Contractors who fit out factories, hospitals and large shops need an indoor, wall-mounted distribution panelboard with breakers. It divides one three-phase, four-wire supply into eleven protected feeders. Electricians wire it; site staff who are not electricians switch it.

Supply cables arrive from above, four of 500 kcmil for each phase and the neutral. Feeders use 1/0 AWG at 150 A, one 500 kcmil per phase at 400 A and three at 800 A. Up to three earth cables reach 300 kcmil. A breaker must open on a fault even if someone holds its handle. The main must also sense earth faults without mistaking an unbalanced load for one. With the supply isolated, any breaker must come out from the front while its neighbours stay in place.

The cabinet hangs on four M12 wall studs, 762 mm apart across and 2032 mm up, with its foot 100 mm above the floor. The room is dry, at up to 40 °C.

The maker is a switchgear works with machining, plating, moulding, press, sheet-metal, winding and electronics departments. Its suppliers cover castings, forgings, extrusions, springs, fasteners, wire goods and printed parts.

| Target | Value |
|---|---|
| Volume | 4,000 a year |
| Supply | 1200 A, up to 600 V, 60 Hz |
| Feeders | six 150 A, four 400 A, one 800 A |
| Fault level | 65 kA at 480 V |
| Width x height x depth, handles included | at most 1050 x 2550 x 330 mm |
| Mass | at most 300 kg |
| Handles above floor | at most 2000 mm |
| Wiring height under the lowest breaker | at least 400 mm |
| Wiring width beside the breakers | supply side at least 145 mm, other side 100 mm |
| Between bare bus phases (UL 67) | 25.4 mm in air, 50.8 mm over surfaces |
| Bus temperature rise | at most 65 K |
| Openings in the front | none passes a 12.5 mm probe |
| Hand force on a handle | at most 200 N |

---

### What 1200 A and 65 kA ask of the bus

Two cases size the copper: 1200 A all day, and a 65 kA fault for a few cycles. With a usual peak factor of 2.2, the fault peaks at 143 kA. Bars 95.25 mm apart then repel each other with 2 × 10⁻⁷ × 143,000² / 0.09525 = 43 kN per metre.

I use three upright copper bars of 63.5 x 12.7 mm, which carry 1200 / 806 = 1.49 A/mm². Bars of half the thickness would double the heat and leave an M10 tapping only four turns of thread; 12.7 mm gives eight. Five supports put the longest span at 353 mm, so a support sees about 15 kN. Four would stretch the spans to 444 mm and the force to 19 kN. Each support is one moulding across all three bars, with ribs between them. The forces on the bars cancel within it, so the rails are spared them.

### Twelve breakers below two metres

The front works on a module of 34.925 mm. The 150 A breakers need three modules, the 400 A ones four, and the 800 A feeder and the main six each.

Six single rows of 150 A breakers would take 18 modules. Even with the foot space cut to 400 mm and the blank module under the main closed up, the main's handle would stand at 2024 mm. So the small breakers sit in pairs, end to end, in three rows. Each pair shares one set of taps. The stack is then 50 modules, 1746 mm, in a box 2292 mm high.

All the single breakers have their load ends to the right, where the supply also comes down. An interior in the middle of the box would leave 141 mm on each side at the cover strips, too little for the supply. I move it 22.5 mm to the left, which gives 163 mm on the right and 118 mm on the left.

### From the bars to the breakers

Connectors of flat copper bolt to a bar, rise, and run to the line terminals, over other bars where they must. Where a terminal, or the bridge that a pair shares, lies straight over its bar, a round riser does the job. Connectors run closer together than bare copper may, so they are epoxy coated except on their pads. Grooves in the insulating plates hold the long ones apart.

Breakers bolt down from the front, through the plate, into copper terminals that stay on the bus. A breaker can therefore leave without its neighbours. The shallower frames stand on brackets, so that all faces lie 267 mm from the wall, just proud of flat steel covers.

### Contacts that a hand cannot hold shut

A crank from handle to contacts would be simplest. But a slow hand would draw a long arc, and a held handle would hold a fault. Instead, the handle carries two springs over centre and they snap a toggle, which turns one crossbar with the arms of all three poles. The toggle's upper end hangs on a latched cradle. When the trip bar frees the cradle, the toggle folds wherever the handle is.

In the large frame each spring pulls 200 N with the handle at rest. Just before the toggle snaps off, it is stretched 3.7 mm further and pulls about 310 N, on a line 8.7 mm from the handle's pivot. Switching the main off therefore takes about 620 × 8.7 / 88 = 61 N at the grip's tip, plus friction.

The main and the 800 A feeder share a frame, which gives 8,000 bases a year from one mould. The feeder has one forged arm a pole, pressed with 80 N. The main has three separate fingers with about 26 N each, so that three contacts share the current. Eight steel plates over each fixed contact split the arc.

### What trips each breaker

At 150 A the current runs through a bimetal, and a magnet answers short circuits; neither needs a supply. The six larger breakers have current transformers that feed a board with adjustable settings. All of them give 0.1 A at the breaker's rating, so one circuit serves three sizes. The main has a fourth transformer on the neutral bar. The sum of the four shows earth current alone, whatever the load's balance.

### Making 4,000 a year

- **Cases, handles, crossbars and bus supports** are glass-filled polyester (BMC), pressed in heated moulds. It insulates and keeps its shape near an arc. It asks for draft and for bosses tied to walls.
- **Box, rails and covers** are sheet steel, cut and folded without blanking dies. The box is 2.66 mm thick and weighs about 72 kg; 5 mm sheet would add 63 kg and break the mass limit.
- **Arc plates, links, cradles and frames** are stamped. There are 288 arc plates in a board, over a million a year.
- **Busbars, connectors and most straps** are copper, sawn or cropped from stock widths, then tinned or silvered. The phase bars and the connectors also get an epoxy coat between their joints. The 150 A load straps are nickel silver.
- **Contact tips** are sintered silver and tin oxide.

Pins, screws, rivets, braids, trip solenoids and the two neutral insulators are bought.

### Order of assembly

1. Press the studs into the box, rivet its ends and fit the earth bar.
2. Build the bus on its rails. The neutral sensor goes on its bar before the lugs do.
3. Braze and weld each pole's conductors, then build and test the breakers.
4. Row by row, fit connectors, plate, breakers and terminal shields.
5. Set the interior on four studs, adjust its depth and lock it.
6. Test the insulation, then fit the covers from the bottom up, each row's cover lapping the one below, and the gutter covers last.

### Check against the brief

- **Supply and feeders:** provided as listed; the ratings are to be tested. Lug bores of 13 and 22 mm and earth bores of 18 mm take the cables. The end walls are blank, so the installer cuts the cable entries.
- **Fault level:** to be tested, and the main risk. I estimate that the main's fingers stay shut only to about 23 kA peak. The nine short arcs give some 270 V, less than the 392 V peak of a 480 V phase, so they limit the current only weakly. The current also passes zero every half cycle, where the arcs may go out for good; whether they do, and whether the breaker's conductors last until then, must be tested in every size. One that fails needs more plates, and contacts that open wider to span them. The 150 A breaker needs them before its test: an unlimited half cycle, 65,000² / 120 = 3.5 × 10⁷ A²s, would put 5.6 kJ into the 0.16 mΩ of its bimetal and melt it. The bus needs a test of its own, as 15 kN stresses its moulded supports to about 66 MPa; if they crack, they need thicker webs or shorter spans.
- **Size:** met. 933 mm over the rivet heads, 2297 mm with the bonding screw, and 293 mm to the 800 A handle.
- **Mass:** met by estimate, 260 kg.
- **Handle height:** met, 1790 mm to the top of the main's grip.
- **Wiring height:** met, 445 mm.
- **Wiring width:** met. From the box's middle it is 463.5 mm to a side, less 2.7 mm of sheet, and 297.5 and 342.5 mm to the cover strips, which leaves 163 and 118 mm. The box's lips narrow the mouths in front to 136 and 91 mm, but the cables go in one by one and lie behind them.
- **Air between bare bars:** met, 31.75 mm. Connectors, risers and terminals come closer to the next phase, with epoxy or insulating parts between them.
- **Surface between bare bars:** met, 55 mm. That is the path over a support's rib, but along the narrow ledge at the rib's end bare bars would have only about 32 mm. The bars are therefore epoxy coated, except on their joint faces. Even where a joint lies over a support, at least 25 mm of coat parts the ledge from bare copper on one of the two bars, which makes 32 + 25 = 57 mm. The ribs leave 0.8 mm on each side of a bar for the coat; 0.3 mm would do only for bare ones.
- **Bus temperature rise:** to be tested, in a room at 40 °C, where the 150 A breakers must also carry full load without tripping. Density reaches 2.0 A/mm² beside the largest tapped holes. Each grille has 274 cm² open.
- **Openings:** met. The grille slots are 5.6 mm wide, and a shield on each handle closes its window.
- **Hand force:** to be tested. Resetting is the hardest stroke, estimated at up to 150 N.
- **Opening with the handle held, and earth-fault sensing:** provided, to be tested.
- **Front removal:** met. All terminal and mounting screws face forward.
- **Wall studs:** met, with 14 mm holes. The upper two are keyholes, so the box hangs before it is tightened.
- **Volume:** the processes suit 4,000 a year. Tooling is not costed.

I hold back the release of the model that follows until every size of breaker has cleared 65 kA and the bus has withstood it.

design.py (build123d, millimetres) builds the pieces and their assembly, and ends with product, the parts list, where each made piece names the folder of its shop programs. Its other words: bodies: what moves as one, the first standing still; joins: how the copies of a body hold; joints: a tree, each at 0 in the pose drawn; stops: copies that meet at the end of a range; loops: pins that close a linkage; followers: pushed along until they touch; springs: their two ends; order: each copy with the way it comes from, and how far; show: about six seconds of the product at work; stands: false if it is held, hung or bolted down; mounted: what a wall, door or bench holds; slings: cloth or cord fast to two bodies; yearly: how many are made in a year; spec: the ratings, loads, sizes and flows of such a product; drives: what moves each axis; tools: tool points with their payload; harnesses: wires and cables with their ends, holds and runs, cut to length. Part 1 of 4:

FILE: design.py
"""Three-phase, four-wire distribution panelboard, 1200 A, 600 V, with a main and eleven branch breakers."""

from collections import defaultdict
from math import acos, asin, atan2, ceil, cos, degrees, dist, radians, sin, tan
from types import SimpleNamespace as Sizes

from build123d import *


# A piece is drawn as it faces the operator: X to the right, Y up, Z out of the wall.

INCH = 25.4
MODULE = 1.375 * INCH
DRAFT, SHUT_OFF = 0.5, 3  # degrees, on moulded walls and where mould steel shuts on steel
TRIP_END_PLAY = 1  # covers the scatter of two long mouldings, and the trip bar's gate
MOULDED_PLAY = 0.2  # of a pin in a cored hole
PILOT = {2.9: (2.5, 1.1), 4.8: (4.2, 1.6)}  # a tapping screw's hole in glass polyester, and the depth of its lead-in
FORGING_STOCK, FORGING_R, FORGING_DRAFT = 1.5, 3, 3
CLEAR = {3: 3.4, 4: 4.5, 5: 5.5, 6: 6.6, 8: 9, 10: 11, 12: 13.5}  # clearance holes
LUG_HOLE = {6: 6.4, 8: 8.4, 12: 13}  # terminal pads, as cable lugs to DIN 46235
COARSE = {3: 0.5, 4: 0.7, 5: 0.8, 6: 1, 8: 1.25, 10: 1.5, 12: 1.75, 16: 2, 20: 2.5}  # thread pitches
ACROSS_FLATS = {8: 13, 12: 18}
SIDES, HANDS = (-1, 1), {-1: "Left", 1: "Right"}

# Box
BOX_W, BOX_H, BOX_D = 927, 2292, 264
BOX_T, BOX_R, BOX_FLANGE = 2.66, 2.2, 30
WALL_HOLE, WALL_HOLES, KEYHOLE = 14, (762, 2032), 30  # the upper two are keyholes, which also take a lifting hook
END_FLANGE, END_GAP = 28, 0.5
RIVET_D, RIVET_IN, RIVET_PITCH, SIDE_RIVETS = 5, 14, 66, 4
BOND_SCREW = (-88, BOX_D - 14)
CENTRE = -22.5  # the interior stands to the left, as the feeders leave to the right

# Front
FRONT_W, FRONT_D = 921, 287
GUTTER_T, GUTTER_W = 1.9, {-1: 150, 1: 195}
SHOULDER_D, SHOULDERS = 10, {"Outer": FRONT_D - BOX_D, "Inner": 21.5}  # the gutter screws seat on a shoulder
GUTTER_SCREWS, GUTTER_PITCH, OUTER_SCREW_X, INNER_SCREW_X = 5, 502, 446.5, 309.5
COVER_T, COVER_HALF, COVER_SCREW_X, COVER_GAP = 1.52, 312, 301, 0.6
LIP, LIP_RISE, LIP_ANGLE = 6.5, 1.7, 15  # each cover laps over the one below
STACK = 50
STACK_TOP = (BOX_H + STACK * MODULE) / 2
VENT_HALF, VENT_EDGE, VENT_SCREW = 325, 2, 14
VENT_H = BOX_H - STACK_TOP - COVER_GAP
GRILLE_Y, SLOT, SLOT_PITCH, SLOTS = 154, (51, 5.6), (56, 11.2), (6, 16)
TAG_HOLE, TAG_HOLES, TAG_Y = 3.2, 56, 38
BAFFLE, BAFFLE_RIVETS, BAFFLE_SPAN, BAFFLE_DEPTH = (404, 110), (383, 90), 358, 14
LOCK_HOLE = 5  # takes a handle padlock hasp
LABEL_T = 0.2
LABELS = {  # width, height, x, z, depth, and the cover that it is stuck on
    "Nameplate": (103, 115, -386.5, 2221, FRONT_D, "Left gutter cover-1"),
    "Data label": (93, 383, -384, 1951, FRONT_D, "Left gutter cover-1"),
    "Code label": (33, 36, -405.5, 1739, FRONT_D, "Left gutter cover-1"),
    "Listing label": (30, 57, 34, 2257, BOX_D + COVER_T, "Vent cover-2"),
    "Main label": (35, 25, -168, 1670, BOX_D + COVER_T, "Main row cover-1"),
    "Danger label": (70, 122, -21, 342, BOX_D + COVER_T, "Spare row cover-1"),
}

# Chassis
RAIL_T, RAIL_LENGTH, LIFTING_HOLE, LIFTING_IN = 2.66, 1800, 25, 40
RAIL_IN, RAIL_WEB, RAIL_OUT, RAIL_SCREW_X = 200, 246, 278, 264
STUD_D, STUD_LENGTH, STUD_X, STUD_SPAN = 12, 40, 218, 1750  # self-clinching studs, in plain, square-edged holes
STANDOFF, ELEVATING_NUT, NUT_FLANGE = 11, 6, (26, 1.8, 12)  # the chassis is set in depth between a thin nut, ISO 4035, and a flange nut, DIN 6923
RAIL_BACK = BOX_T + STANDOFF
STRIP_LEG, STRIP_IN, STRIP_OUT, STRIP_LENGTH = 28, 284, 320, 2040
POST_W, POST_IN, POSTS = 28, 253, (0.5, 23, 49.5)
BRACKET_IN, BRACKET_WEB = 218, 248
DECK_T, DECK_SCREW_X, DECK_EDGE, DECK_GAP, PLATE_SCREW = 9.53, 230, 12, 1, (6, 16)
LINER_T, LINER_EDGE, LINER_R = 0.25, 1, 2  # the film on a breaker's back
GROOVE, LINK_GAP, DECK_R = 3, 1, 3.5  # the gap leaves room for a connector's epoxy and bending tolerance, and for the line bolt to draw it up

# Bus
BAR_W, BAR_T, BAR_PITCH, BAR_END = 63.5, 12.7, 95.25, 32
SUPPORTS = (6.9, 17, 27, 35, 45)  # in modules from the top of the stack
BAR_SCREW, BAR_THREAD, SUPPORT_SCREW = (6, 30), (1.5, 16.5), (6, 30)  # the moulded thread starts below the face
SUPPORT_HALF, SUPPORT_W, SUPPORT_H, SUPPORT_RIB, SUPPORT_WALL = 232, 60, 25, 25, 8.5
SUPPORT_BACK = RAIL_BACK + RAIL_T
BAR_BACK = SUPPORT_BACK + SUPPORT_H
BAR_FRONT = BAR_BACK + BAR_T
BOLT_OFFSET, BOLT_ROOM = 14, 11  # bus bolt from the middle of its bar, and from the bend
NEUTRAL, NEUTRAL_AT, NEUTRAL_POSTS, NEUTRAL_SCREW = (412, 101.6, 9.53), 3.5, 350, (10, 25, 22.4)
NEUTRAL_LUGS, NEUTRAL_BLOCK_X, NEUTRAL_POST_Y, NEUTRAL_LUG_Y = (93, 177), -72, 35, -30  # the supply's lug is the outer one, beyond the sensor
INSULATOR_D, INSULATOR_H = 50, 76
SADDLE_W, SADDLE_RISE, SADDLE_WEB = 64, 22, 202
NEUTRAL_BLOCK = Sizes(length=268, width=31.75, height=44.45, floor=8, fixing=8, fixings=(-123, 123),
                      ways=[(28 * n - 98, 22, 20) for n in range(4)] + [(18 * n + 11, 13.5, 12) for n in range(6)])
GROUND_BAR = Sizes(length=130, width=25.4, height=38.1, floor=6, fixing=8, fixings=(-52, 52),
                   ways=[(x, 18, 16) for x in (-26, 0, 26)])  # 6 AWG to 300 kcmil
GROUND_AT, GROUND_STUD, GROUND_NUT = (340, 2070), 50, 6.8

# Toggle mechanism, in units of a frame's scale: x toward the load end, z above the crossbar
CROSSBAR, HANDLE_PIVOT, CRADLE_PIVOT, LINK_PIVOT = (4, 0), (0, 15), (-18, 22), (0, 32)
STOP_PIN, TRIP_BAR, CRADLE_TIP, ARM_PIVOT = (-15.5, 33), (25, 18), (25, 29), (-5, -4.5)
UPPER_LINK, LOWER_LINK, RESET_RADIUS = 16, 12, 30.5
EYE, JOURNAL, TRIP_JOURNAL, BRIDGE, BRIDGE_HALF, SHIELD = 4.2, 5.5, 3, 35, 8, (38, 40.5)
HORN, SADDLE_LIP = (31, 36.8), (3.5, 3.5)  # the frame's handle stops, from root to tip; the handle's lips, thick and deep
HEEL, ARM_BELLY, ARM_BACK, CONTACT_SPRING_Z = 3, -9.5, 1, 4.5
LATCH_BITE, LATCH_BACK, LATCH_LAND, LEVER_T = 1, 29.5, 3, 3.5
BAIL_W, BAIL_PAD, RECOCK_TAIL, RECOCK_NOSE = 3.6, 4.4, 4.9, (18.6, 21.6, 3.5)  # the nose from its root to its end, and its height
LINK_SWING, KNEE_KINK, LINK_KICK, RESET_ANGLE = 20, 6, 36.5, -58.5  # degrees
TRIP_TURN, CRADLE_TURN, SPRING_TILT, TOE_LEAN = 8, 16, 9.5, -20  # degrees
# The handle, in degrees from its middle. The frame stops it at THROW each way. Off, it rests on the cradle; pushed on, it resets the breaker
SNAP_ON, TRIPPED, SNAP_OFF, BLOCKED, OFF_REST, RECOCKED, THROW = -11, 0, 9, 11, 14, 16, 16.5
CAM_REACH, CAM_ANGLE, CAM_NOSE, CAM_W = 9.5, 125, 2.5, 2.6  # the crossbar's opening cams
PLAY, TIGHT, YOKE_GAP, SHIELD_GAP = 0.1, 0.02, 0.3, 0.4  # on pins that run, on pins that are pressed in, beside the yoke and over the handle
FACE_D = 267  # the breakers' faces stand just proud of their covers
PANEL, SHOULDER, CEILING, BOARD_TOP, BOARD_T = 0.8, 6, 9.5, 18, 1.6  # below a breaker's face
DIAL_STEPS, DIAL_TURN, TICK = 8, 210, (1.6, 0.5, 0.3)
DIAL_D, DIAL_COLLAR, DIAL_CUP = 6, (6.3, 4), 7.2
ROTOR = (4.9, 1.8)  # of an ACP CA9 potentiometer: its diameter, and the height from which it stands free
BUTTON_COLLAR, BUTTON_HOLE, ACTUATOR_W, PORT = 2, 5, 14, (4, 9)  # the port passes a USB micro-B socket
SENSOR_AMPS, COIL_PLAY, LEAD_NOTCH = 0.1, 0.5, 3.5  # every sensor gives this current at its breaker's rating
BOARD_R, BOARD_HOLE, BOARD_SCREW, SENSOR_PLUG_IN = 2, 3.2, (2.9, 9.5), 5
COLLAR_FLOOR, COLLAR_ARCH, COLLAR_R, LUG_TIER, LUG_THREAD = 3, 10, 1.5, 31.75, 27  # cable lugs


def polar(origin, length, angle):
    """The point at this distance from origin, leaning from upright toward the load end."""
    return origin[0] + length * sin(radians(angle)), origin[1] + length * cos(radians(angle))


def lean(origin, point):
    return degrees(atan2(point[0] - origin[0], point[1] - origin[1]))


def swung(point, origin, angle):
    return polar(origin, dist(origin, point), lean(origin, point) + angle)


def meet(a, reach_a, b, reach_b):
    """Where links from a and b meet, on the line side of the way from a to b."""
    span = dist(a, b)
    return polar(a, reach_a, lean(a, b) - degrees(acos((reach_a**2 + span**2 - reach_b**2) / (2 * reach_a * span))))


KNEE_ON = polar(LINK_PIVOT, -UPPER_LINK, LINK_SWING)
KNEE_OFF = polar(LINK_PIVOT, -UPPER_LINK, -LINK_SWING)
DRIVE_ON = polar(KNEE_ON, -LOWER_LINK, LINK_SWING + KNEE_KINK)
DRIVE_OFF = meet(CROSSBAR, dist(CROSSBAR, DRIVE_ON), KNEE_OFF, LOWER_LINK)
OPENING = int(100 * (lean(CROSSBAR, DRIVE_OFF) - lean(CROSSBAR, DRIVE_ON))) / 100
KICKED = swung(swung(STOP_PIN, CRADLE_PIVOT, CRADLE_TURN), LINK_PIVOT, LINK_KICK - CRADLE_TURN)  # the stop pin, seen from a tripped upper link
TOE = polar(polar(CROSSBAR, CAM_REACH, CAM_ANGLE), CAM_NOSE, 90 + TOE_LEAN)  # where the yoke meets the cam of a welded contact


def reset_pin_at(handle):
    return polar(HANDLE_PIVOT, RESET_RADIUS, RESET_ANGLE + handle)


HORN_LEAN = lean(swung(reset_pin_at(TRIPPED), CRADLE_PIVOT, CRADLE_TURN), reset_pin_at(OFF_REST))


def cradle_turn(handle):
    """How far past its latched place the reset pin presses the cradle."""
    rest, pin = reset_pin_at(OFF_REST), reset_pin_at(handle)
    offset = dist(CRADLE_PIVOT, rest) * sin(radians(HORN_LEAN - lean(CRADLE_PIVOT, rest)))
    return degrees(asin(offset / dist(CRADLE_PIVOT, pin))) + lean(CRADLE_PIVOT, pin) - HORN_LEAN


class Frame(Sizes):
    """One size of three-pole breaker: X from line to load end with 0 at the handle, Z from its back."""

    def __init__(self, **sizes):
        super().__init__(**sizes)
        self.poles = (self.pitch, 0, -self.pitch)
        self.walls = [s * self.pitch / 2 for s in SIDES]
        self.parting = self.axis + TRIP_BAR[1] * self.k
        self.strap_top, self.load_top = self.floor + self.strap_t, self.floor + self.load_t
        self.lever_top = self.parting + (LEVER_T * self.k if self.sensor else 0)
        self.reset = RECOCKED if self.sensor else THROW
        self.inside = self.pitch + self.chamber
        self.cams = [s * (self.cheek + self.sheet + 0.2 + CAM_W * self.k / 2) for s in SIDES]
        self.trip_seat = ((TRIP_BAR[0] + self.trip_arm) * self.k, 1.9 * self.k - self.inside)
        self.back = FACE_D - self.depth
        self.deck = self.back - LINER_T - DECK_T
        self.spring_reach = BRIDGE - (self.main_spring[0] / 2 * sin(radians(SPRING_TILT)) + PLAY) / self.k

    def point(self, p, y=0):
        return p[0] * self.k, y, self.axis + p[1] * self.k

    def scaled(self, origin, *points):
        return [((x - origin[0]) * self.k, (z - origin[1]) * self.k) for x, z in points]


# A spring has its diameter and wire, and if it presses its fitted length. A shunt has its width, thickness and inner bend radius;
# its loop lies at the first height with the contacts open and at the second with them shut, which gives the same length of braid.

# 225 A frame with a thermal-magnetic trip, 14 N on each contact
SMALL = Frame(
    name="Small", amps=150, k=1, pitch=MODULE, width=104, depth=89, ends=(-83, 69), cavity=(-57, 41), chamber=14.5, pocket=11,
    wall=3, floor=8, axis=30, shield=40, handle_w=25, bosses=[(-63.5, MODULE / 2), (-15, 23.5), (36.5, 23.5)], boss=7.5, case_screw=(2.9, 16), screw_seat=8,
    mount=58, mount_screw=(4, 70), sheet=1.52, yoke_t=1.52, link=1.9, pin=3, cheek=9.7, housing=6.5, frame_screw=(3, 6),
    pins=dict(frame=22, yoke=26, knee=18, link=5, arm=12), trunnion=6, anchor=-8, peg=4, wipe=3.5,
    main_spring=(6.4, 1.25), spring_y=6.15, contact_spring=(6, 1.1, 11), trip_spring=(3, 0.3, 9), trip_arm=10,
    terminal=-72, bolt=6, bolt_length=16, block=(15.9, 18), strap_t=3.04, load_t=3.04, line_w=16, load_w=12.7, shunt=(12, 5, 1), loop=(15.7, 12), weld=24.9,
    contact=-40, tip=(8, 4.5, 2), arm_t=4.76, fingers=(0,), lug_x=54, lug=(18, 18, 28), bore=13, wire_screw=12, lug_bolt=None,
    chute=12.5, chute_end=-35.5, chute_top=49, plate_t=1.21, plate_z=14, plate_pitch=3, notch=-47.5,
    sensor=None, partition=(), levers=[], button_d=4)

# 400 A frame with an electronic trip, 37 N on each contact
MEDIUM = Frame(
    name="Medium", amps=400, k=1.25, pitch=46, width=139, depth=109, ends=(-126, 131), cavity=(-82, 90.5), chamber=20, pocket=16.5,
    wall=3.5, floor=10, axis=35, shield=45, handle_w=35, bosses=[(-72, 23), (97, 23)], boss=9.6, case_screw=(4.8, 25), screw_seat=12,
    mount=118, mount_screw=(5, 80), sheet=1.9, yoke_t=2.66, link=2.66, pin=4, cheek=14.2, housing=10, frame_screw=(4, 8),
    pins=dict(frame=32, yoke=36, knee=28, link=6, arm=20), trunnion=7.5, anchor=-7, peg=6, wipe=2.8,
    main_spring=(10.2, 2), spring_y=8.75, contact_spring=(10, 1.8, 16), trip_spring=(4, 0.4, 11), trip_arm=7.5,
    terminal=-107, bolt=8, bolt_length=25, block=(25.4, 25.4), strap_t=6.35, load_t=6.35, line_w=25.4, load_w=25.4, shunt=(24, 6, 2), loop=(31, 35), weld=43.5,
    contact=-50, tip=(13, 7.8, 2.5), arm_t=7.94, fingers=(0,), lug_x=111, lug=(LUG_TIER, 30, 50.8), bore=22, wire_screw=20, lug_bolt=(6, 20),
    chute=17, chute_end=-47, chute_top=64.5, plate_t=1.9, plate_z=20, plate_pitch=4, notch=-61,
    sensor=Sizes(x=69, bar=25.4, stack=20, limb=6, window=19, coil=10, leads=(110, 90, 90)), partition=(45.2, 47.7),
    levers=[(64, 0), (52.5, -28)], bail=29.2, kick=25, button_d=7, board_rests=[(64, 12.5), (84, -11)])

# 1200 A frame with an electronic trip, as the 800 A feeder: one forged arm a pole, pressed with 80 N
LARGE = Frame(
    name="Large", amps=800, k=1.5, pitch=2 * MODULE, width=209, depth=140, ends=(-205, 201), cavity=(-124, 123), chamber=30, pocket=28.5,
    wall=5, floor=13, axis=51, shield=46, handle_w=52, bosses=[(-76, 35), (47, 45), (140, 35)], boss=12.5, case_screw=(4.8, 25), screw_seat=12,
    mount=186, mount_screw=(6, 100), sheet=2.66, yoke_t=3.04, link=3.04, pin=6, cheek=20.5, housing=17.5, frame_screw=(5, 10),
    pins=dict(frame=45, yoke=55, knee=40, link=8, arm=35), trunnion=10, anchor=-10, peg=10.5, wipe=2.1,
    main_spring=(15.3, 2.8), spring_y=12.4, contact_spring=(16, 3, 21), trip_spring=(5, 0.5, 14), trip_arm=10,
    terminal=-178, bolt=12, bolt_length=35, block=(38.1, 44.45), strap_t=12.7, load_t=12.7, line_w=44.45, load_w=44.45, shunt=(34, 10, 2), loop=(46, 51), weld=57,
    contact=-66, tip=(20, 24, 3), arm_t=25, fingers=(0,), lug_x=148, lug=(2 * LUG_TIER, 54, 88), bore=22, wire_screw=20, lug_bolt=(10, 35),
    chute=26.5, chute_end=-58, chute_top=106, plate_t=2.66, plate_z=30.5, plate_pitch=5.5, notch=-84,
    sensor=Sizes(x=92, bar=44.45, stack=26, limb=7.5, window=32, coil=16, leads=(140, 110, 105)), partition=(57.8, 61.2),
    levers=[(78, 0), (66, -32), (78, -58)], bail=26.6, kick=35, button_d=7, board_rests=[(83, 14.5), (114, -18)])

# The same frame as the main: three fingers a pole, each on its own spring with 26 N, which stay down to 23 kA peak
MAIN = Frame(**vars(LARGE) | dict(amps=1200, fingers=(-8.3, 0, 8.3), contact_spring=(6.5, 1.3, 13)))
FINGER_T, FINGER_PLAY, FINGER_TIP = MEDIUM.arm_t, 0.3, (LARGE.tip[0], MEDIUM.tip[1], LARGE.tip[2])
NEUTRAL_SENSOR, NEUTRAL_COIL_Y = Sizes(**vars(MAIN.sensor) | dict(x=sum(NEUTRAL_LUGS) / 2, bar=NEUTRAL[1], window=28)), -15
NEUTRAL_LEADS = (165, 35, 110)  # inside the main, from it to the plug, and on to the sensor

# Faces: the raised field that shows through the cover, and what is on it; screws and holes are mirrored in Y.
# A board has its two ends, its width and the span of its screws; the panel is the sunk front of its trip unit.
SMALL_FACE = Sizes(
    name="Small", frame=SMALL, field=(-59, 43.5, 86), window=(-17, 17, 10), surround=(-19, 23, 28, -0.5), grip=(7, 9, 12),
    screws=SMALL.bosses, screw_well=6, holes=[(-16, 35, 3), (-56, 40, 2.5)], lids=[(-8, 29, 15.5, 41)], panel=None, socket=None,
    button=(37.5, 39), dials=[], port=None, door=(40.5, 0, 2, 8), board=None, locks=[(51, 0)], gap=0.7)
MEDIUM_FACE = Sizes(
    name="Medium", frame=MEDIUM, field=(-85, 89, 115), window=(-26, 26, 30), surround=(-42, 32, 44, -1.5), grip=(18, 28, 22),
    screws=MEDIUM.bosses, screw_well=6, holes=[(53, 50, 4), (85, 41, 3)], lids=[], panel=(45, 82, 118), socket=None,
    button=MEDIUM.levers[1], dials=[(54.5, y) for y in (19, 4, -11)], port=(78, 50), door=None, board=(48.5, 88.5, 110, 76), locks=[(-93, 0)], gap=2)
LARGE_FACE = Sizes(
    name="Large", frame=LARGE, field=(-100, 108, 184), window=(-31, 31, 44), surround=(-39, 42, 54, -2), grip=(22, 42, 26),
    screws=LARGE.bosses[:2], screw_well=10, holes=[(68, 62, 4), (97, 33, 3)], lids=[], panel=(61, 105, 170), socket=None,
    button=LARGE.levers[1], dials=[(71, y) for y in (23, 5, -13)], port=(93, 64), door=None, board=(62.5, 119.5, 160, 98),
    locks=[(-108, 0), (114, 35), (114, -35)], gap=3)
MAIN_FACE = Sizes(
    name="Main", frame=MAIN, field=(-156, 102, 186), window=(-32, 29, 42), surround=(-48, 47, 78, 8), grip=(14, 40, 22),
    screws=LARGE.bosses[::2], screw_well=12, holes=[(-24, 74, 4), (-17, 65, 4), (-24, 56, 4)], lids=[], panel=None, socket=(4, 14, 2),
    button=LARGE.levers[2], dials=[(75, y) for y in (39, 22, 5, -12)] + [(88, y) for y in (39, 5, -12)],
    port=(93, 72), door=(78, -39, 10, 18), board=(62.5, 119.5, 160, 98), locks=[], gap=3)

# Rows: height in modules, handle from the middle of the bus, copper connector (thick, wide, bend radius) and its bus bolts
MAIN_ROW = Sizes(name="Main", modules=6, face=MAIN_FACE, x=31.5, twin=False, link=(9.53, 57.15, 12), bolt=(10, 25), bolts=(-13, 13))
TWIN_ROW = Sizes(name="Twin", modules=3, face=SMALL_FACE, x=122.5, twin=True, link=(6.35, 19.05, 8), bolt=(8, 20), bolts=(0,))
LEFT_ROW = Sizes(name="Left", modules=4, face=MEDIUM_FACE, x=-42.5, twin=False, link=(6.35, 31.75, 8), bolt=(10, 20), bolts=(0,))
RIGHT_ROW = Sizes(name="Right", modules=4, face=MEDIUM_FACE, x=-BAR_PITCH - MEDIUM.terminal, twin=False, link=(6.35, 31.75, 8), bolt=(10, 20), bolts=(0,))
LARGE_ROW = Sizes(name="Large", modules=6, face=LARGE_FACE, x=-21.5, twin=False, link=(9.53, 50.8, 12), bolt=(10, 25), bolts=(-13, 13))
NEUTRAL_ROW = Sizes(name="Neutral", modules=7, face=None)
FILLER_ROW = Sizes(name="Filler", modules=1, face=None)
SPARE_ROW = Sizes(name="Spare", modules=5, face=None)
ON, OFF = True, False
ROWS = [(NEUTRAL_ROW, ()), (MAIN_ROW, (ON,)), (FILLER_ROW, ()), (TWIN_ROW, (ON, ON)), (TWIN_ROW, (ON, OFF)), (TWIN_ROW, (ON, ON)),
        (LEFT_ROW, (OFF,)), (LEFT_ROW, (OFF,)), (RIGHT_ROW, (OFF,)), (RIGHT_ROW, (OFF,)), (LARGE_ROW, (OFF,)), (SPARE_ROW, ())]
PHASES = {"A": -1, "B": 0, "C": 1}  # left bar to upper pole
LEAD_COLOURS, LEAD_LOOPS = ("brown", "orange", "yellow"), (0.8, 0.3, -1.2)  # the loops lie at these shares of a pole's pitch
RISER_TUBE, RISER_BOLT = (19.05, 5), 8
RISER_D, RISER_FOOT, RISER_NECK, RISER_THREAD, TOMMY_HOLE = 25.4, (16, 12), (13, 3), 20, (7, 32)  # the solid riser; its tommy hole from the top


def level(modules):
    """Height above the floor of a line in the stack."""
    return STACK_TOP - modules * MODULE


ROW_LEVELS = [level(sum(r.modules for r, _ in ROWS[:n]) + row.modules / 2) for n, (row, _) in enumerate(ROWS)]
BREAKER_ROWS = [(row, z) for (row, _), z in zip(ROWS, ROW_LEVELS) if row.face]
MIDDLE = BOX_H / 2
HALF_MODULES = [n * MODULE / 2 for n in range(1 - STACK, STACK)]
STUDS = [(s * STUD_X, MIDDLE + t * STUD_SPAN / 2) for s in SIDES for t in SIDES]
BAR_MIDDLE = level((SUPPORTS[0] + SUPPORTS[-1]) / 2)
GUTTER_LEVELS = [(n - (GUTTER_SCREWS - 1) / 2) * GUTTER_PITCH for n in range(GUTTER_SCREWS)]
RIVET_DEPTHS = [BOX_D / 2 + (n - (SIDE_RIVETS - 1) / 2) * RIVET_PITCH for n in range(SIDE_RIVETS)]


def row_sides(row):
    """The left breaker of a twin row is turned end for end."""
    return SIDES if row.twin else (1,)


def cover_screws(row):
    reach = (row.modules / 2 - 1) * MODULE
    return [(s * COVER_SCREW_X, y) for s in SIDES for y in ((-reach, reach) if row.modules > 5 else (0,))]


def gutter_screws(side):
    return [(side * OUTER_SCREW_X, y) for y in GUTTER_LEVELS] + [(CENTRE + side * INNER_SCREW_X, s * GUTTER_LEVELS[-1]) for s in SIDES]


def gutter_middle(side):
    return side * (FRONT_W - GUTTER_W[side]) / 2


def deck_screws(f):
    """The deepest breakers' plates lie on the rails, the others on brackets."""
    if f.depth == LARGE.depth:
        return [(s * RAIL_SCREW_X, t * f.pitch) for s in SIDES for t in SIDES]
    return [(s * DECK_SCREW_X, 0) for s in SIDES]


def bracket_levels(f):
    """The middle of a frame's bracket, and its rows from there."""
    rows = [z for row, z in BREAKER_ROWS if row.face.frame is f]
    middle = sum(rows) / len(rows)
    return middle, [z - middle for z in rows]


def terminals(row):
    return [s * (row.x + row.face.frame.terminal) for s in row_sides(row)]


def bus_side(row, phase):
    """The side of its bar on which a connector is bolted; 0 where it stands on a round riser."""
    offset = PHASES[phase] * BAR_PITCH - sum(terminals(row)) / len(terminals(row))
    return 0 if abs(offset) < 1 else 1 if offset > 0 else -1


def link_top(row):
    """From the bars to the front of a connector, which lies in a groove of the insulating plate or under a twin bridge."""
    return row.face.frame.deck - LINK_GAP - BAR_FRONT + (-row.link[0] if row.twin else GROOVE)


def block_height(f):
    return DECK_T + LINER_T + LINK_GAP - GROOVE + f.floor


def riser_length(row):
    return link_top(row) + (0 if row.twin else block_height(row.face.frame))


def wire_ways(face):
    """Each cable bore of a lug: x and y of its screw, height of the bore, and of the lug above it."""
    f = face.frame
    length, width, height = f.lug
    if f is SMALL:
        return [(0, 0, COLLAR_ARCH, height - COLLAR_FLOOR)]
    if f is MEDIUM:
        return [(0, 0, 23, height)]
    pair = [s * (width / 4 - 0.5) for s in SIDES]
    return [(length / 2, y, 16, height / 2) for y in pair] + [(0, y, 60, height) for y in (pair if face is MAIN_FACE else [0])]


# Sketches and features that many pieces share

UP = (Align.CENTER, Align.CENTER, Align.MIN)
DOWN = (Align.CENTER, Align.CENTER, Align.MAX)
CUT = Mode.SUBTRACT


def outline(points, radius=0, sharp=()):
    """A polygon whose corners are rounded, but for those in sharp."""
    area = sum(a[0] * b[1] - b[0] * a[1] for a, b in zip(points, [*points[1:], points[0]]))
    with BuildSketch() as sketch:
        Polygon(*(points if area > 0 else points[::-1]), align=None)
        if radius:
            fillet(corners(sketch, sharp), radius)
    return sketch.sketch


def corners(sketch, but=()):
    """The vertices at which a sketch's edges meet at an angle."""
    ends = [(edge @ end, edge % end) for edge in sketch.edges() for end in (0, 1)]
    found = []
    for vertex in sketch.vertices():
        a, b = (way for point, way in ends if (point - Vector(vertex)).length < 0.001)
        if a.cross(b).length > 0.01 and all(dist((vertex.X, vertex.Y), point) > 0.001 for point in but):
            found.append(vertex)
    return found


def folded(points, thickness, radius):
    """The section of a bent strip, from its middle line and inner bend radius."""
    ways = [((b[0] - a[0]) / dist(a, b), (b[1] - a[1]) / dist(a, b)) for a, b in zip(points, points[1:])]
    faces = {1: [], -1: []}
    for (x, y), a, b in zip(points, [ways[0], *ways], [*ways, ways[-1]]):
        reach = thickness / 2 / (1 + a[0] * b[0] + a[1] * b[1])
        turn = a[0] * b[1] - a[1] * b[0]
        for side in SIDES:
            bend = 0 if a is b else radius if turn * side > 0 else radius + thickness
            faces[side].append(((x - side * reach * (a[1] + b[1]), y + side * reach * (a[0] + b[0])), bend))
    rim = faces[-1] + faces[1][::-1]
    with BuildSketch() as sketch:
        Polygon(*(point for point, _ in rim), align=None)
        for point, bend in rim:
            if bend:
                fillet(sketch.vertices().sort_by_distance(point)[0], bend)
    return sketch.sketch


def drafted(x0, x1, width, z0, z1, ys=(0,), radius=0, mode=Mode.ADD, draft=DRAFT):
    """Moulded blocks or pockets about each of ys, which narrow from z0 to z1."""
    planes = [Plane(((x0 + x1) / 2, y, z0), x_dir=(1, 0, 0), z_dir=(0, 0, z1 - z0)) for y in ys]
    shape = outline([(s * (x1 - x0) / 2, t * width / 2) for s, t in ((-1, -1), (1, -1), (1, 1), (-1, 1))], radius)
    extrude([plane * shape.face() for plane in planes], abs(z1 - z0), taper=draft, mode=mode)


def lozenges(bands, height):
    """The section across X of moulded webs, each a y, a width and a draft, which narrow both ways from the parting."""
    with BuildSketch(Plane.YZ) as sketch:
        for y, width, draft in bands:
            narrow = width / 2 - height * tan(radians(draft))
            side = [(narrow, -height), (width / 2, 0), (narrow, height)]
            Polygon(*((y + s * half, s * z) for s in SIDES for half, z in side), align=None)
    return sketch.sketch


def posts(points, diameter, z0, z1, mode=Mode.ADD):
    """Moulded round posts or wells, of this diameter at their narrow end z1."""
    with Locations(*(Plane((x, y, z0), x_dir=(1, 0, 0), z_dir=(0, 0, z1 - z0)).location for x, y in points)):
        Cone(diameter / 2 + abs(z1 - z0) * tan(radians(DRAFT)), diameter / 2, abs(z1 - z0), align=UP, mode=mode)


def holes(points, diameter, z0, z1):
    with Locations(*((x, y, z0) for x, y in points)):
        Cylinder(diameter / 2, z1 - z0, align=UP, mode=CUT)


def cross_holes(points, diameter, length):
    """Holes along Y through (x, z)."""
    with Locations(*((x, 0, z) for x, z in points)):
        Cylinder(diameter / 2, length, rotation=(90, 0, 0), mode=CUT)


def mirrored(points):
    return [(x, s * y) for x, y in points for s in SIDES]


# Box and front

BOX_STUDS = [(GROUND_AT[0] + x, GROUND_AT[1] - MIDDLE, GROUND_BAR.fixing) for x in GROUND_BAR.fixings] + [(CENTRE + x, z - MIDDLE, STUD_D) for x, z in STUDS]


def make_box():
    side, back, front, lip = (BOX_W - BOX_T) / 2, BOX_T / 2, BOX_D - BOX_T / 2, BOX_W / 2 - BOX_FLANGE
    with BuildPart() as box:
        section = folded([(-lip, front), (-side, front), (-side, back), (side, back), (side, front), (lip, front)], BOX_T, BOX_R)
        extrude(Plane.XZ * section, BOX_H / 2, both=True)
        holes([(s * OUTER_SCREW_X, y) for s in SIDES for y in GUTTER_LEVELS], 6, BOX_D - BOX_T, BOX_D)
        holes([(s * WALL_HOLES[0] / 2, -WALL_HOLES[1] / 2) for s in SIDES], WALL_HOLE, 0, BOX_T)
        with BuildSketch(), Locations(*((s * WALL_HOLES[0] / 2, WALL_HOLES[1] / 2 - KEYHOLE) for s in SIDES)):
            Circle(KEYHOLE / 2)
            SlotCenterPoint((0, KEYHOLE / 2), (0, KEYHOLE), WALL_HOLE)
        extrude(amount=BOX_T, mode=CUT)
        for x, y, d in BOX_STUDS:
            holes([(x, y)], d, 0, BOX_T)
        with Locations(*((0, s * (MIDDLE - RIVET_IN), z) for s in SIDES for z in RIVET_DEPTHS)):
            Cylinder(RIVET_D / 2 + 0.1, BOX_W, rotation=(0, 90, 0), mode=CUT)
    return box.part


def make_end_wall():
    """Drawn as the top one; its flanges go into the box."""
    half, t, corner = BOX_W / 2 - BOX_T, BOX_T, BOX_T + BOX_R + END_GAP
    with BuildPart() as wall:
        sides = folded([(-half + t / 2, -END_FLANGE), (-half + t / 2, -t / 2), (half - t / 2, -t / 2), (half - t / 2, -END_FLANGE)], t, BOX_R)
        extrude(Plane.XY.offset(BOX_D / 2) * sides, BOX_D / 2 - t - corner, both=True)
        back = folded([(-END_FLANGE, 1.5 * t), (-t / 2, 1.5 * t), (-t / 2, BOX_D / 2)], t, BOX_R)
        extrude(Plane.YZ * back, half - corner, both=True)
        front = folded([(-END_FLANGE, BOX_D - t / 2), (-t / 2, BOX_D - t / 2), (-t / 2, BOX_D / 2)], t, BOX_R)
        extrude(Plane.YZ * front, BOX_W / 2 - BOX_FLANGE - END_GAP, both=True)
        holes([(s * CENTRE, -VENT_SCREW) for s in SIDES], 6, BOX_D - t, BOX_D)
        cross_holes([BOND_SCREW], 6, 2 * t)
        with Locations(*((0, -RIVET_IN, z) for z in RIVET_DEPTHS)):
            Cylinder(RIVET_D / 2 + 0.1, BOX_W, rotation=(0, 90, 0), mode=CUT)
    return wall.part


def make_gutter_cover(side):
    """Its outer flange stands on the box, its inner one on the lips of the row covers. Its end flanges shut the gutter."""
    edge, top = side * (GUTTER_W[side] - GUTTER_T) / 2, FRONT_D - BOX_D - GUTTER_T / 2
    end, foot, corner = (BOX_H - GUTTER_T) / 2, COVER_T + END_GAP, 2 * GUTTER_T + END_GAP
    with BuildPart() as cover:
        section = folded([(edge, 0), (edge, top), (-edge, top), (-edge, COVER_T + LIP_RISE)], GUTTER_T, GUTTER_T)
        extrude(Plane.XZ * section, BOX_H / 2 - corner, both=True)
        ends = folded([(-end, foot), (-end, top), (end, top), (end, foot)], GUTTER_T, GUTTER_T)
        extrude(Plane.YZ * ends, GUTTER_W[side] / 2 - corner, both=True)
        holes([(x - gutter_middle(side), y) for x, y in gutter_screws(side)], CLEAR[SHOULDER_D], top - GUTTER_T, top + GUTTER_T)
    return cover.part


BAFFLE_HOLES = mirrored([(s * BAFFLE_RIVETS[0] / 2, BAFFLE_RIVETS[1] / 2) for s in SIDES])


def make_vent_cover():
    """Drawn as the lower one, with Y from the end of the box."""
    with BuildPart() as cover:
        with BuildSketch():
            with Locations((0, (VENT_EDGE + VENT_H) / 2)):
                Rectangle(2 * VENT_HALF, VENT_H - VENT_EDGE)
            with Locations((0, GRILLE_Y)), GridLocations(*SLOT_PITCH, *SLOTS):
                Rectangle(*SLOT, mode=CUT)
        extrude(amount=COVER_T)
        holes([(x, GRILLE_Y + y) for x, y in BAFFLE_HOLES], 4.2, 0, COVER_T)
        holes([(s * TAG_HOLES / 2, TAG_Y) for s in SIDES], TAG_HOLE, 0, COVER_T)
        holes([(0, VENT_SCREW)], 8, 0, COVER_T)
        holes([(s * INNER_SCREW_X, MIDDLE + GUTTER_LEVELS[0]) for s in SIDES], 7.5, 0, COVER_T)
    return cover.part


def make_vent_baffle():
    """Stops a rod pushed through the grille; the air goes round its edges."""
    end, web, near, far = BAFFLE[0] / 2, BAFFLE_SPAN / 2, -COVER_T / 2, COVER_T / 2 - BAFFLE_DEPTH
    with BuildPart() as baffle:
        section = folded([(-end, near), (-web, near), (-web, far), (web, far), (web, near), (end, near)], COVER_T, COVER_T)
        extrude(Plane.XZ * section, BAFFLE[1] / 2, both=True)
        holes(BAFFLE_HOLES, 4.2, -COVER_T, 0)
    return baffle.part


def make_row_cover(row):
    half, mid, slope = row.modules * MODULE / 2, COVER_T / 2, LIP_RISE / tan(radians(LIP_ANGLE))
    with BuildPart() as cover:
        section = folded([(half - COVER_GAP, mid), (slope - half, mid), (-half, mid + LIP_RISE), (-half - LIP, mid + LIP_RISE)], COVER_T, COVER_T)
        extrude(Plane.YZ * section, COVER_HALF, both=True)
        holes(cover_screws(row), 7, 0, COVER_T)
        if row.face:
            x0, x1, height = row.face.field
            with Locations(*((s * (row.x + (x0 + x1) / 2), 0) for s in row_sides(row))):
                Box(x1 - x0 + 2, height + 2 * row.face.gap, COVER_T, align=UP, mode=CUT)
            if row.face.locks:
                holes([(s * (row.x + x), y) for s in row_sides(row) for x, y in row.face.locks], LOCK_HOLE, 0, COVER_T)
    return cover.part


def label_outline(name):
    """Width, height and corner radius."""
    return *LABELS[name][:2], 5 if name == "Nameplate" else 1.5


def make_label(name):
    with BuildPart() as label:
        with BuildSketch():
            RectangleRounded(*label_outline(name))
        extrude(amount=LABEL_T)
    return label.part


# Chassis

RAIL_FRONT = LARGE.deck


def make_rail(side):
    """A Z section: the bus lies on its back flange, the breakers on its front flange, which is tapped at every half module."""
    back, front = RAIL_T / 2, RAIL_FRONT - RAIL_BACK - RAIL_T / 2
    with BuildPart() as rail:
        section = folded([(side * (RAIL_IN - RAIL_WEB), back), (0, back), (0, front), (side * (RAIL_OUT - RAIL_WEB), front)], RAIL_T, RAIL_T)
        extrude(Plane.XZ * section, RAIL_LENGTH / 2, both=True)
        holes(mirrored([(side * (STUD_X - RAIL_WEB), STUD_SPAN / 2)]), CLEAR[STUD_D], 0, RAIL_T)
        holes([(side * (STUD_X - RAIL_WEB), level(n) - MIDDLE) for n in (NEUTRAL_AT, *SUPPORTS)], 6, 0, RAIL_T)
        holes([(side * (RAIL_SCREW_X - RAIL_WEB), y) for y in HALF_MODULES], 6, front - RAIL_T, front + RAIL_T)
        with Locations(*((0, s * (RAIL_LENGTH / 2 - LIFTING_IN), (back + front) / 2) for s in SIDES)):
            Cylinder(LIFTING_HOLE / 2, RAIL_T, rotation=(0, 90, 0), mode=CUT)
    return rail.part


def make_cover_strip(side):
    """An angle that the row covers are screwed to. Its ends take the inner gutter screws, which clamp the vent covers on it."""
    with BuildPart() as strip:
        section = folded([(side * RAIL_T / 2, -STRIP_LEG), (side * RAIL_T / 2, -RAIL_T / 2), (side * (STRIP_OUT - STRIP_IN), -RAIL_T / 2)], RAIL_T, RAIL_T)
        extrude(Plane.XZ * section, STRIP_LENGTH / 2, both=True)
        holes([(side * (COVER_SCREW_X - STRIP_IN), y) for y in HALF_MODULES], 6, -RAIL_T, 0)
        holes(mirrored([(side * (INNER_SCREW_X - STRIP_IN), GUTTER_LEVELS[-1])]), 6, -RAIL_T, 0)
    return strip.part


def make_strip_post():
    web = STRIP_IN - RAIL_T / 2 - RAIL_SCREW_X
    with BuildPart() as post:
        section = folded([(POST_IN - RAIL_SCREW_X, RAIL_T / 2), (web, RAIL_T / 2), (web, BOX_D - RAIL_FRONT - 6)], RAIL_T, RAIL_T)
        extrude(Plane.XZ * section, POST_W / 2, both=True)
        holes([(0, 0)], CLEAR[6], 0, RAIL_T)
    return post.part


def make_breaker_bracket(f):
    """Brings the faces of the shallower breakers up to the covers."""
    rows, top = bracket_levels(f)[1], f.deck - RAIL_FRONT
    inner, web, outer = (x - RAIL_SCREW_X for x in (BRACKET_IN, BRACKET_WEB, RAIL_OUT))
    with BuildPart() as bracket:
        section = folded([(outer, RAIL_T / 2), (web, RAIL_T / 2), (web, top - RAIL_T / 2), (inner, top - RAIL_T / 2)], RAIL_T, RAIL_T)
        extrude(Plane.XZ * section, max(rows) + f.pitch, both=True)
        holes([(0, y) for y in (rows[0], rows[-1])], CLEAR[6], 0, RAIL_T)
        holes([(DECK_SCREW_X - RAIL_SCREW_X, y) for y in rows], 6, top - RAIL_T, top)
    return bracket.part


def mount_holes(row):
    f = row.face.frame
    return mirrored([(s * (row.x + f.mount), f.pitch / 2) for s in row_sides(row)])


def make_insulating_plate(row):
    """Carries a row's breakers and shuts off the bus behind them. The grooves in its back hold the long connectors apart in a fault."""
    f = row.face.frame
    with BuildPart() as plate:
        with BuildSketch():
            RectangleRounded(2 * (deck_screws(f)[-1][0] + DECK_EDGE), row.modules * MODULE - DECK_GAP, 4)
            with Locations(*((x, y) for x in terminals(row) for y in f.poles)):
                RectangleRounded(f.block[0] + (11 if row.twin else 3), f.block[1] + 3, DECK_R, mode=CUT)
            if row.twin:
                Circle(RISER_BOLT + 2, mode=CUT)
        extrude(amount=DECK_T)
        if not row.twin:
            reach = terminals(row) + [n * BAR_PITCH for n in PHASES.values()]
            with BuildSketch(), Locations(*(((min(reach) + max(reach)) / 2, y) for y in f.poles)):
                RectangleRounded(max(reach) - min(reach) + f.block[0] + 3 * DECK_R, row.link[1] + 2 * LINK_GAP, DECK_R)
            extrude(amount=GROOVE, mode=CUT)
        holes(deck_screws(f), CLEAR[6], 0, DECK_T)
        holes(mount_holes(row), f.mount_screw[0], 0, DECK_T)
    return plate.part


# Bus


def make_bus_support():
    """The ribs between the bars take the force of a fault and lengthen the creepage path. Its three webs bear 15 kN at 66 MPa."""
    rib, core = BAR_PITCH - BAR_W - 1.6, (SUPPORT_W - 3 * SUPPORT_WALL) / 2  # the ribs leave room for the bars' epoxy
    cores = [s * (core + SUPPORT_WALL) / 2 for s in SIDES]
    with BuildPart() as support:
        drafted(-SUPPORT_HALF, SUPPORT_HALF, SUPPORT_W, 0, SUPPORT_H, radius=4)
        for x in (n * BAR_PITCH for n in (-1.5, -0.5, 0.5, 1.5)):
            drafted(x - rib / 2, x + rib / 2, SUPPORT_W - 2, SUPPORT_H, SUPPORT_H + SUPPORT_RIB, radius=3)
            drafted(x - rib / 2 + SUPPORT_WALL, x + rib / 2 - SUPPORT_WALL, core - 2, 0, SUPPORT_H + SUPPORT_RIB - SUPPORT_WALL, cores, 2, CUT)
        drafted(SUPPORT_WALL - SUPPORT_HALF, SUPPORT_HALF - SUPPORT_WALL, core, 0, SUPPORT_H - SUPPORT_WALL, cores, 2, CUT)
        posts([(x, 0) for x in (-STUD_X, -BAR_PITCH, 0, BAR_PITCH, STUD_X)], 16, SUPPORT_H - 1, 0)
        posts([(s * STUD_X, 0) for s in SIDES], CLEAR[6], SUPPORT_H, 0, CUT)
        holes([(n * BAR_PITCH, 0) for n in PHASES.values()], BAR_SCREW[0], SUPPORT_H - BAR_THREAD[1], SUPPORT_H)
        posts([(n * BAR_PITCH, 0) for n in PHASES.values()], CLEAR[BAR_SCREW[0]], SUPPORT_H, SUPPORT_H - BAR_THREAD[0], CUT)
    return support.part


def make_phase_bar():
    """Tapped for every pole, so that the three bars are alike."""
    taps = defaultdict(list)
    for row, z in BREAKER_ROWS:
        for phase, n in PHASES.items():
            side = bus_side(row, phase)
            thread = row.bolt[0] if side else RISER_BOLT if row.twin else RISER_FOOT[0]
            taps[thread] += [(side * BOLT_OFFSET, z - BAR_MIDDLE - n * row.face.frame.pitch + y) for y in row.bolts]
    with BuildPart() as bar:
        Box(BAR_W, (SUPPORTS[-1] - SUPPORTS[0]) * MODULE + 2 * BAR_END, BAR_T, align=UP)
        for thread, points in taps.items():
            holes(points, thread, 0, BAR_T)
        holes([(0, level(n) - BAR_MIDDLE) for n in SUPPORTS], 7.5, 0, BAR_T)
    return bar.part


def connector_line(row, phase):
    """From the far edge of its bar, up and over the other bars to the breaker's line terminal, or to a lap under a twin bridge."""
    f, (t, _, radius), side = row.face.frame, row.link, bus_side(row, phase)
    end = min((x - PHASES[phase] * BAR_PITCH for x in terminals(row)), key=abs)
    top, web = link_top(row), side * (BOLT_OFFSET - BOLT_ROOM - radius - t / 2)
    far = end - side * (f.block[0] if row.twin else f.block[0] / 2 + 1)
    return [(side * BAR_W / 2, t / 2), (web, t / 2), (web, top - t / 2), (far, top - t / 2)]


def make_connector(row, phase):
    t, width, radius = row.link
    with BuildPart() as link:
        extrude(Plane.XZ * folded(connector_line(row, phase), t, radius), width / 2, both=True)
        holes([(bus_side(row, phase) * BOLT_OFFSET, y) for y in row.bolts], CLEAR[row.bolt[0]], 0, t)
    return link.part


def make_twin_bridge(drilled=True):
    """A forging whose legs reach through the insulating plate to one pole of both breakers in a twin row.
    The middle one is bolted to its riser, the others are brazed to their connectors."""
    t, (pad, width), terminal = TWIN_ROW.link[0], SMALL.block, terminals(TWIN_ROW)[1]
    top, inner = t + LINK_GAP + DECK_T + LINER_T + SMALL.floor, terminal - pad / 2
    spread = top * tan(radians(FORGING_DRAFT))
    saddle = [(inner - 1.2 * spread, t), (inner + 1.2 * spread, 2 * top - t)]
    with BuildPart() as bridge:
        with BuildSketch():
            RectangleRounded(2 * (terminal + spread) + pad, width + 2 * spread, FORGING_R + 1)
        extrude(amount=top, taper=FORGING_DRAFT)
        extrude(Plane.XZ * outline(saddle + [(-x, z) for x, z in saddle[::-1]], FORGING_R), width, both=True, mode=CUT)
        fillet({edge for face in bridge.faces() if face.normal_at().Z > 1.2 * sin(radians(FORGING_DRAFT)) for edge in face.edges()
                if abs(edge.center().Y) > 1 or edge.center().Z > top - 0.1}, FORGING_R / 2)
        if drilled:
            holes([(0, 0)], CLEAR[RISER_BOLT], 0, top)
            holes([(x, 0) for x in terminals(TWIN_ROW)], SMALL.bolt, top - SMALL.bolt_length, top)
    return bridge.part


def make_twin_riser():
    diameter, wall = RISER_TUBE
    with BuildPart() as riser:
        Cylinder(diameter / 2, riser_length(TWIN_ROW), align=UP)
        Hole(diameter / 2 - wall)
    return riser.part


def make_solid_riser():
    """Screwed into its bar with a tommy bar, so that it stays when its breaker is taken out."""
    top = riser_length(RIGHT_ROW)
    with BuildPart() as riser:
        Cylinder(RISER_D / 2, top, align=UP)
        Cylinder(RISER_NECK[0] / 2, RISER_NECK[1], align=DOWN)
        with Locations((0, 0, -RISER_NECK[1])):
            Cylinder(RISER_FOOT[0] / 2, RISER_FOOT[1] - RISER_NECK[1], align=DOWN)
        chamfer(riser.edges().sort_by(Axis.Z)[0], COARSE[RISER_FOOT[0]] / 2)
        holes([(0, 0)], MEDIUM.bolt, top - RISER_THREAD, top)
        cross_holes([(0, top - TOMMY_HOLE[1])], TOMMY_HOLE[0], RISER_D + 1)
    return riser.part


def make_terminal_block(f):
    """Brazed on a connector; it reaches through the insulating plate to the line strap."""
    with BuildPart() as block:
        Box(*f.block, block_height(f), align=UP)
        Hole(f.bolt / 2)
    return block.part

def make_neutral_saddle():
    low, high = RAIL_T / 2, SADDLE_RISE - RAIL_T / 2
    with BuildPart() as saddle:
        half = [(SADDLE_WEB, high), (SADDLE_WEB, low), (SUPPORT_HALF, low)]
        extrude(Plane.XZ * folded([(-x, z) for x, z in half[::-1]] + half, RAIL_T, RAIL_T), SADDLE_W / 2, both=True)
        holes([(s * STUD_X, 0) for s in SIDES], CLEAR[6], 0, RAIL_T)
        holes([(s * NEUTRAL_POSTS / 2, 0) for s in SIDES], CLEAR[10], high - RAIL_T, SADDLE_RISE)
    return saddle.part


def make_neutral_bar():
    with BuildPart() as bar:
        Box(*NEUTRAL, align=UP)
        with Locations(*((s * NEUTRAL_POSTS / 2, NEUTRAL_POST_Y, NEUTRAL[2]) for s in SIDES)):
            CounterSinkHole(CLEAR[NEUTRAL_SCREW[0]] / 2, NEUTRAL_SCREW[2] / 2, counter_sink_angle=90)
        holes([(x, NEUTRAL_LUG_Y) for x in NEUTRAL_LUGS], CLEAR[LARGE.lug_bolt[0]], 0, NEUTRAL[2])
        holes([(NEUTRAL_BLOCK_X + x, NEUTRAL_LUG_Y) for x in NEUTRAL_BLOCK.fixings], NEUTRAL_BLOCK.fixing, 0, NEUTRAL[2])
    return bar.part


def make_terminal_bar(bar):
    """The ground bar and the branch neutral block: cable bores, each under a set screw."""
    with BuildPart() as block:
        Box(bar.length, bar.width, bar.height, align=UP)
        for x, bore, screw in bar.ways:
            cross_holes([(x, bar.floor + bore / 2)], bore, bar.width)
            holes([(x, 0)], screw, bar.floor + bore / 2, bar.height)
        holes([(x, 0) for x in bar.fixings], CLEAR[bar.fixing], 0, bar.height)
    return block.part


# Breaker cases

FRAME_HEEL, FRAME_PEG_X = 7, 1.5  # the mechanism frame's foot, with a peg here and a screw at its anchor
STOP_FINGER = (13, 2.5)  # on the crossbar's ends
MAGNET_X, MAGNET_W, MAGNET_T, MAGNET_GAP = 25.5, 12, 1.9, 0.8  # the magnetic trip
THRUST_COLLAR, THRUST_PLAY = (9, 2), 0.15  # the trip bar's two collars, and the room between each and its pole wall
ARMATURE_X, ARMATURE_W, ARMATURE_T, ARMATURE_TOP, ARMATURE_PEG, HANGER = 36, 9, 2.66, 18, 3, (7.5, 3.8)
BIMETAL_W, BIMETAL_T, BIMETAL_TOP, BIMETAL_FOOT = 12.7, 1.52, 43.5, 7.5  # the thermal trip
BIMETAL_X = SMALL.weld + BIMETAL_T / 2
SHUNT_TOP, SHUNT_LAP = 35, 5  # where the shunt ends on the bimetal
PADDLE, CALIBRATION_SCREW, CALIBRATION_AT, CALIBRATION_GAP, CALIBRATION_COLLAR = (22, 24.4, 11), (2, 4), (-3, 40.5), 0.1, 0.6
STRAP_SCREW, STRAP_SCREW_X, NEST_RIB = (4, 8), 38.2, 4  # the small frame's load terminal
BUTTON_GUIDE, BUTTON_BOSS, BUTTON_PAD = 17, 9.5, 7  # the small frame's test button: its sleeve under the ceiling, and its pad on the trip bar
MOUNT_SEAT, LUG_SEAT = 12, 4  # above the parting, and the floor that a lug bolt clamps
BARRIER_SLOT, LOAD_SLOT, BARRIER_REACH, BARRIER_ROOF = 4.5, 5, 25, 2.8  # slots between the terminals, and the barriers that stand in them
BOLT_CAP, SUPPLY_WALL, CABLE_WINDOW = (24, 18.5), 5, 28
PIGTAIL = (MAIN.sensor.x + 16, MAIN.width / 2)
CHUTE_RIB = 2.8  # from a chute to the far side of the rib that keeps it in
BACK_CELL = 20  # pitch of the ribs on a base's back, in the mechanism's units


def line_peg(f):
    """Behind the chute, out of the arc's way."""
    return f.cavity[0] - f.wall + 0.5


def barrier_root(f):
    return f.terminal + f.block[0] / 2


def case_block(f, z):
    """The outside of a base or cover, from the parting to z. The slots between the terminals lengthen the creepage path and take phase barriers."""
    (line, load), p, inset = f.ends, f.parting, abs(z - f.parting) * tan(radians(SHUT_OFF))
    with BuildPart() as block:
        drafted(line - 2, load + 2, f.width, p, z)
        extrude(Plane.XZ * outline([(line, p), (load, p), (load - inset, z), (line + inset, z)]), f.width, both=True, mode=Mode.INTERSECT)
        fillet(block.edges().filter_by(Plane.XY, reverse=True), 2)
        for x0, x1 in ((line - 5, min(barrier_root(f), f.bosses[0][0] - 2 * f.case_screw[0])), (load - LOAD_SLOT * f.k, load + 5)):
            drafted(x0, x1, BARRIER_SLOT + 2 * abs(z - p) * tan(radians(DRAFT)), z, p, f.walls, mode=CUT)
    return block.part


def tongues(f):
    """The stretches of the walls between the poles on which the cover's tongue enters the base, so that no arc gas crosses."""
    gaps = [(CROSSBAR[0] * f.k, (JOURNAL + 2) * f.k), (TRIP_BAR[0] * f.k, (TRIP_JOURNAL + 2) * f.k)]
    gaps += [(x, 1.5 * f.case_screw[0]) for x, y in f.bosses if f.cavity[0] < x < 0 and abs(y - f.pitch / 2) < 1]
    ends = [f.cavity[0]] + [x + s * half for x, half in sorted(gaps) for s in SIDES]
    return list(zip(ends[::2], ends[1::2]))


def back_cells(f):
    """The pockets between the ribs of a base's back; one rib carries the boss of the frame screw."""
    recess = f.sensor.x - f.sensor.stack / 2 if f.sensor else MAGNET_X - MAGNET_W / 2
    for start, end in ((barrier_root(f) + f.wall, f.anchor), (f.anchor, recess - f.wall)):
        count = round((end - start) / BACK_CELL / f.k)
        for n in range(count):
            yield start + (end - start) * n / count + f.wall / 2, start + (end - start) * (n + 1) / count - f.wall / 2


def cut_chambers(f, z, chute_z):
    """The rooms of the three poles, from the parting to z. A partition shuts the arcs' gas out of an electronic trip unit."""
    (line, load), p, k = f.cavity, f.parting, f.k
    ends = (f.chute_end + CHUTE_RIB, *f.partition, load)
    drafted(f.ends[0] - 2, line - f.wall, 2 * f.pocket, p, z, f.poles, mode=CUT)
    drafted(line - f.wall - 2, line + 2, f.line_w + 1.5, p, chute_z, f.poles, mode=CUT)
    drafted(line - 0.6, f.chute_end + 0.6, 2 * f.chute + 1.4, p, z, f.poles, mode=CUT)
    drafted(f.chute_end - 2, f.chute_end + CHUTE_RIB + 2, f.line_w + 2, p, z, f.poles, mode=CUT)
    for room in zip(ends[::2], ends[1::2]):
        drafted(*room, 2 * f.chamber, p, z, f.poles, mode=CUT)
    if f.lug_bolt or z > p:
        drafted(load + f.wall, f.ends[1] + 2, 2 * f.pocket, p, z, f.poles, mode=CUT)
    else:
        collar_nests(f)


def collar_nests(f):
    """Each holds a collar lug by its four corners over its whole height, against the wire screw's torque and the cable's pull."""
    (length, width, _), p, bottom = f.lug, f.parting, f.floor - COLLAR_FLOOR - 0.3
    room = 0.2 + (p - bottom) * tan(radians(DRAFT))
    drafted(f.lug_x - length / 2 - room, f.lug_x + length / 2 + room, width + 2 * room, p, bottom, f.poles, mode=CUT)
    drafted(f.lug_x - length / 2 + NEST_RIB, f.lug_x + length / 2 - NEST_RIB, 2 * f.pocket, p, f.floor, f.poles, mode=CUT)
    drafted(f.lug_x, f.ends[1] + 2, f.load_w + 1.5, p, f.floor, f.poles, mode=CUT)


def pilot_holes(points, screw, mouth, end):
    """Holes for tapping screws, each with its lead-in."""
    diameter, lead = PILOT[screw]
    holes(points, diameter, *sorted((mouth, end)))
    posts(points, screw + 0.2, mouth, mouth + (lead if end > mouth else -lead), CUT)


def screw_wells(f, points, screw, seat):
    """For screws with conical washers that come through the floor from the back."""
    posts(points, CLEAR[screw], f.floor, 0, CUT)
    posts(points, 2 * screw + 1.6, 0, seat, CUT)
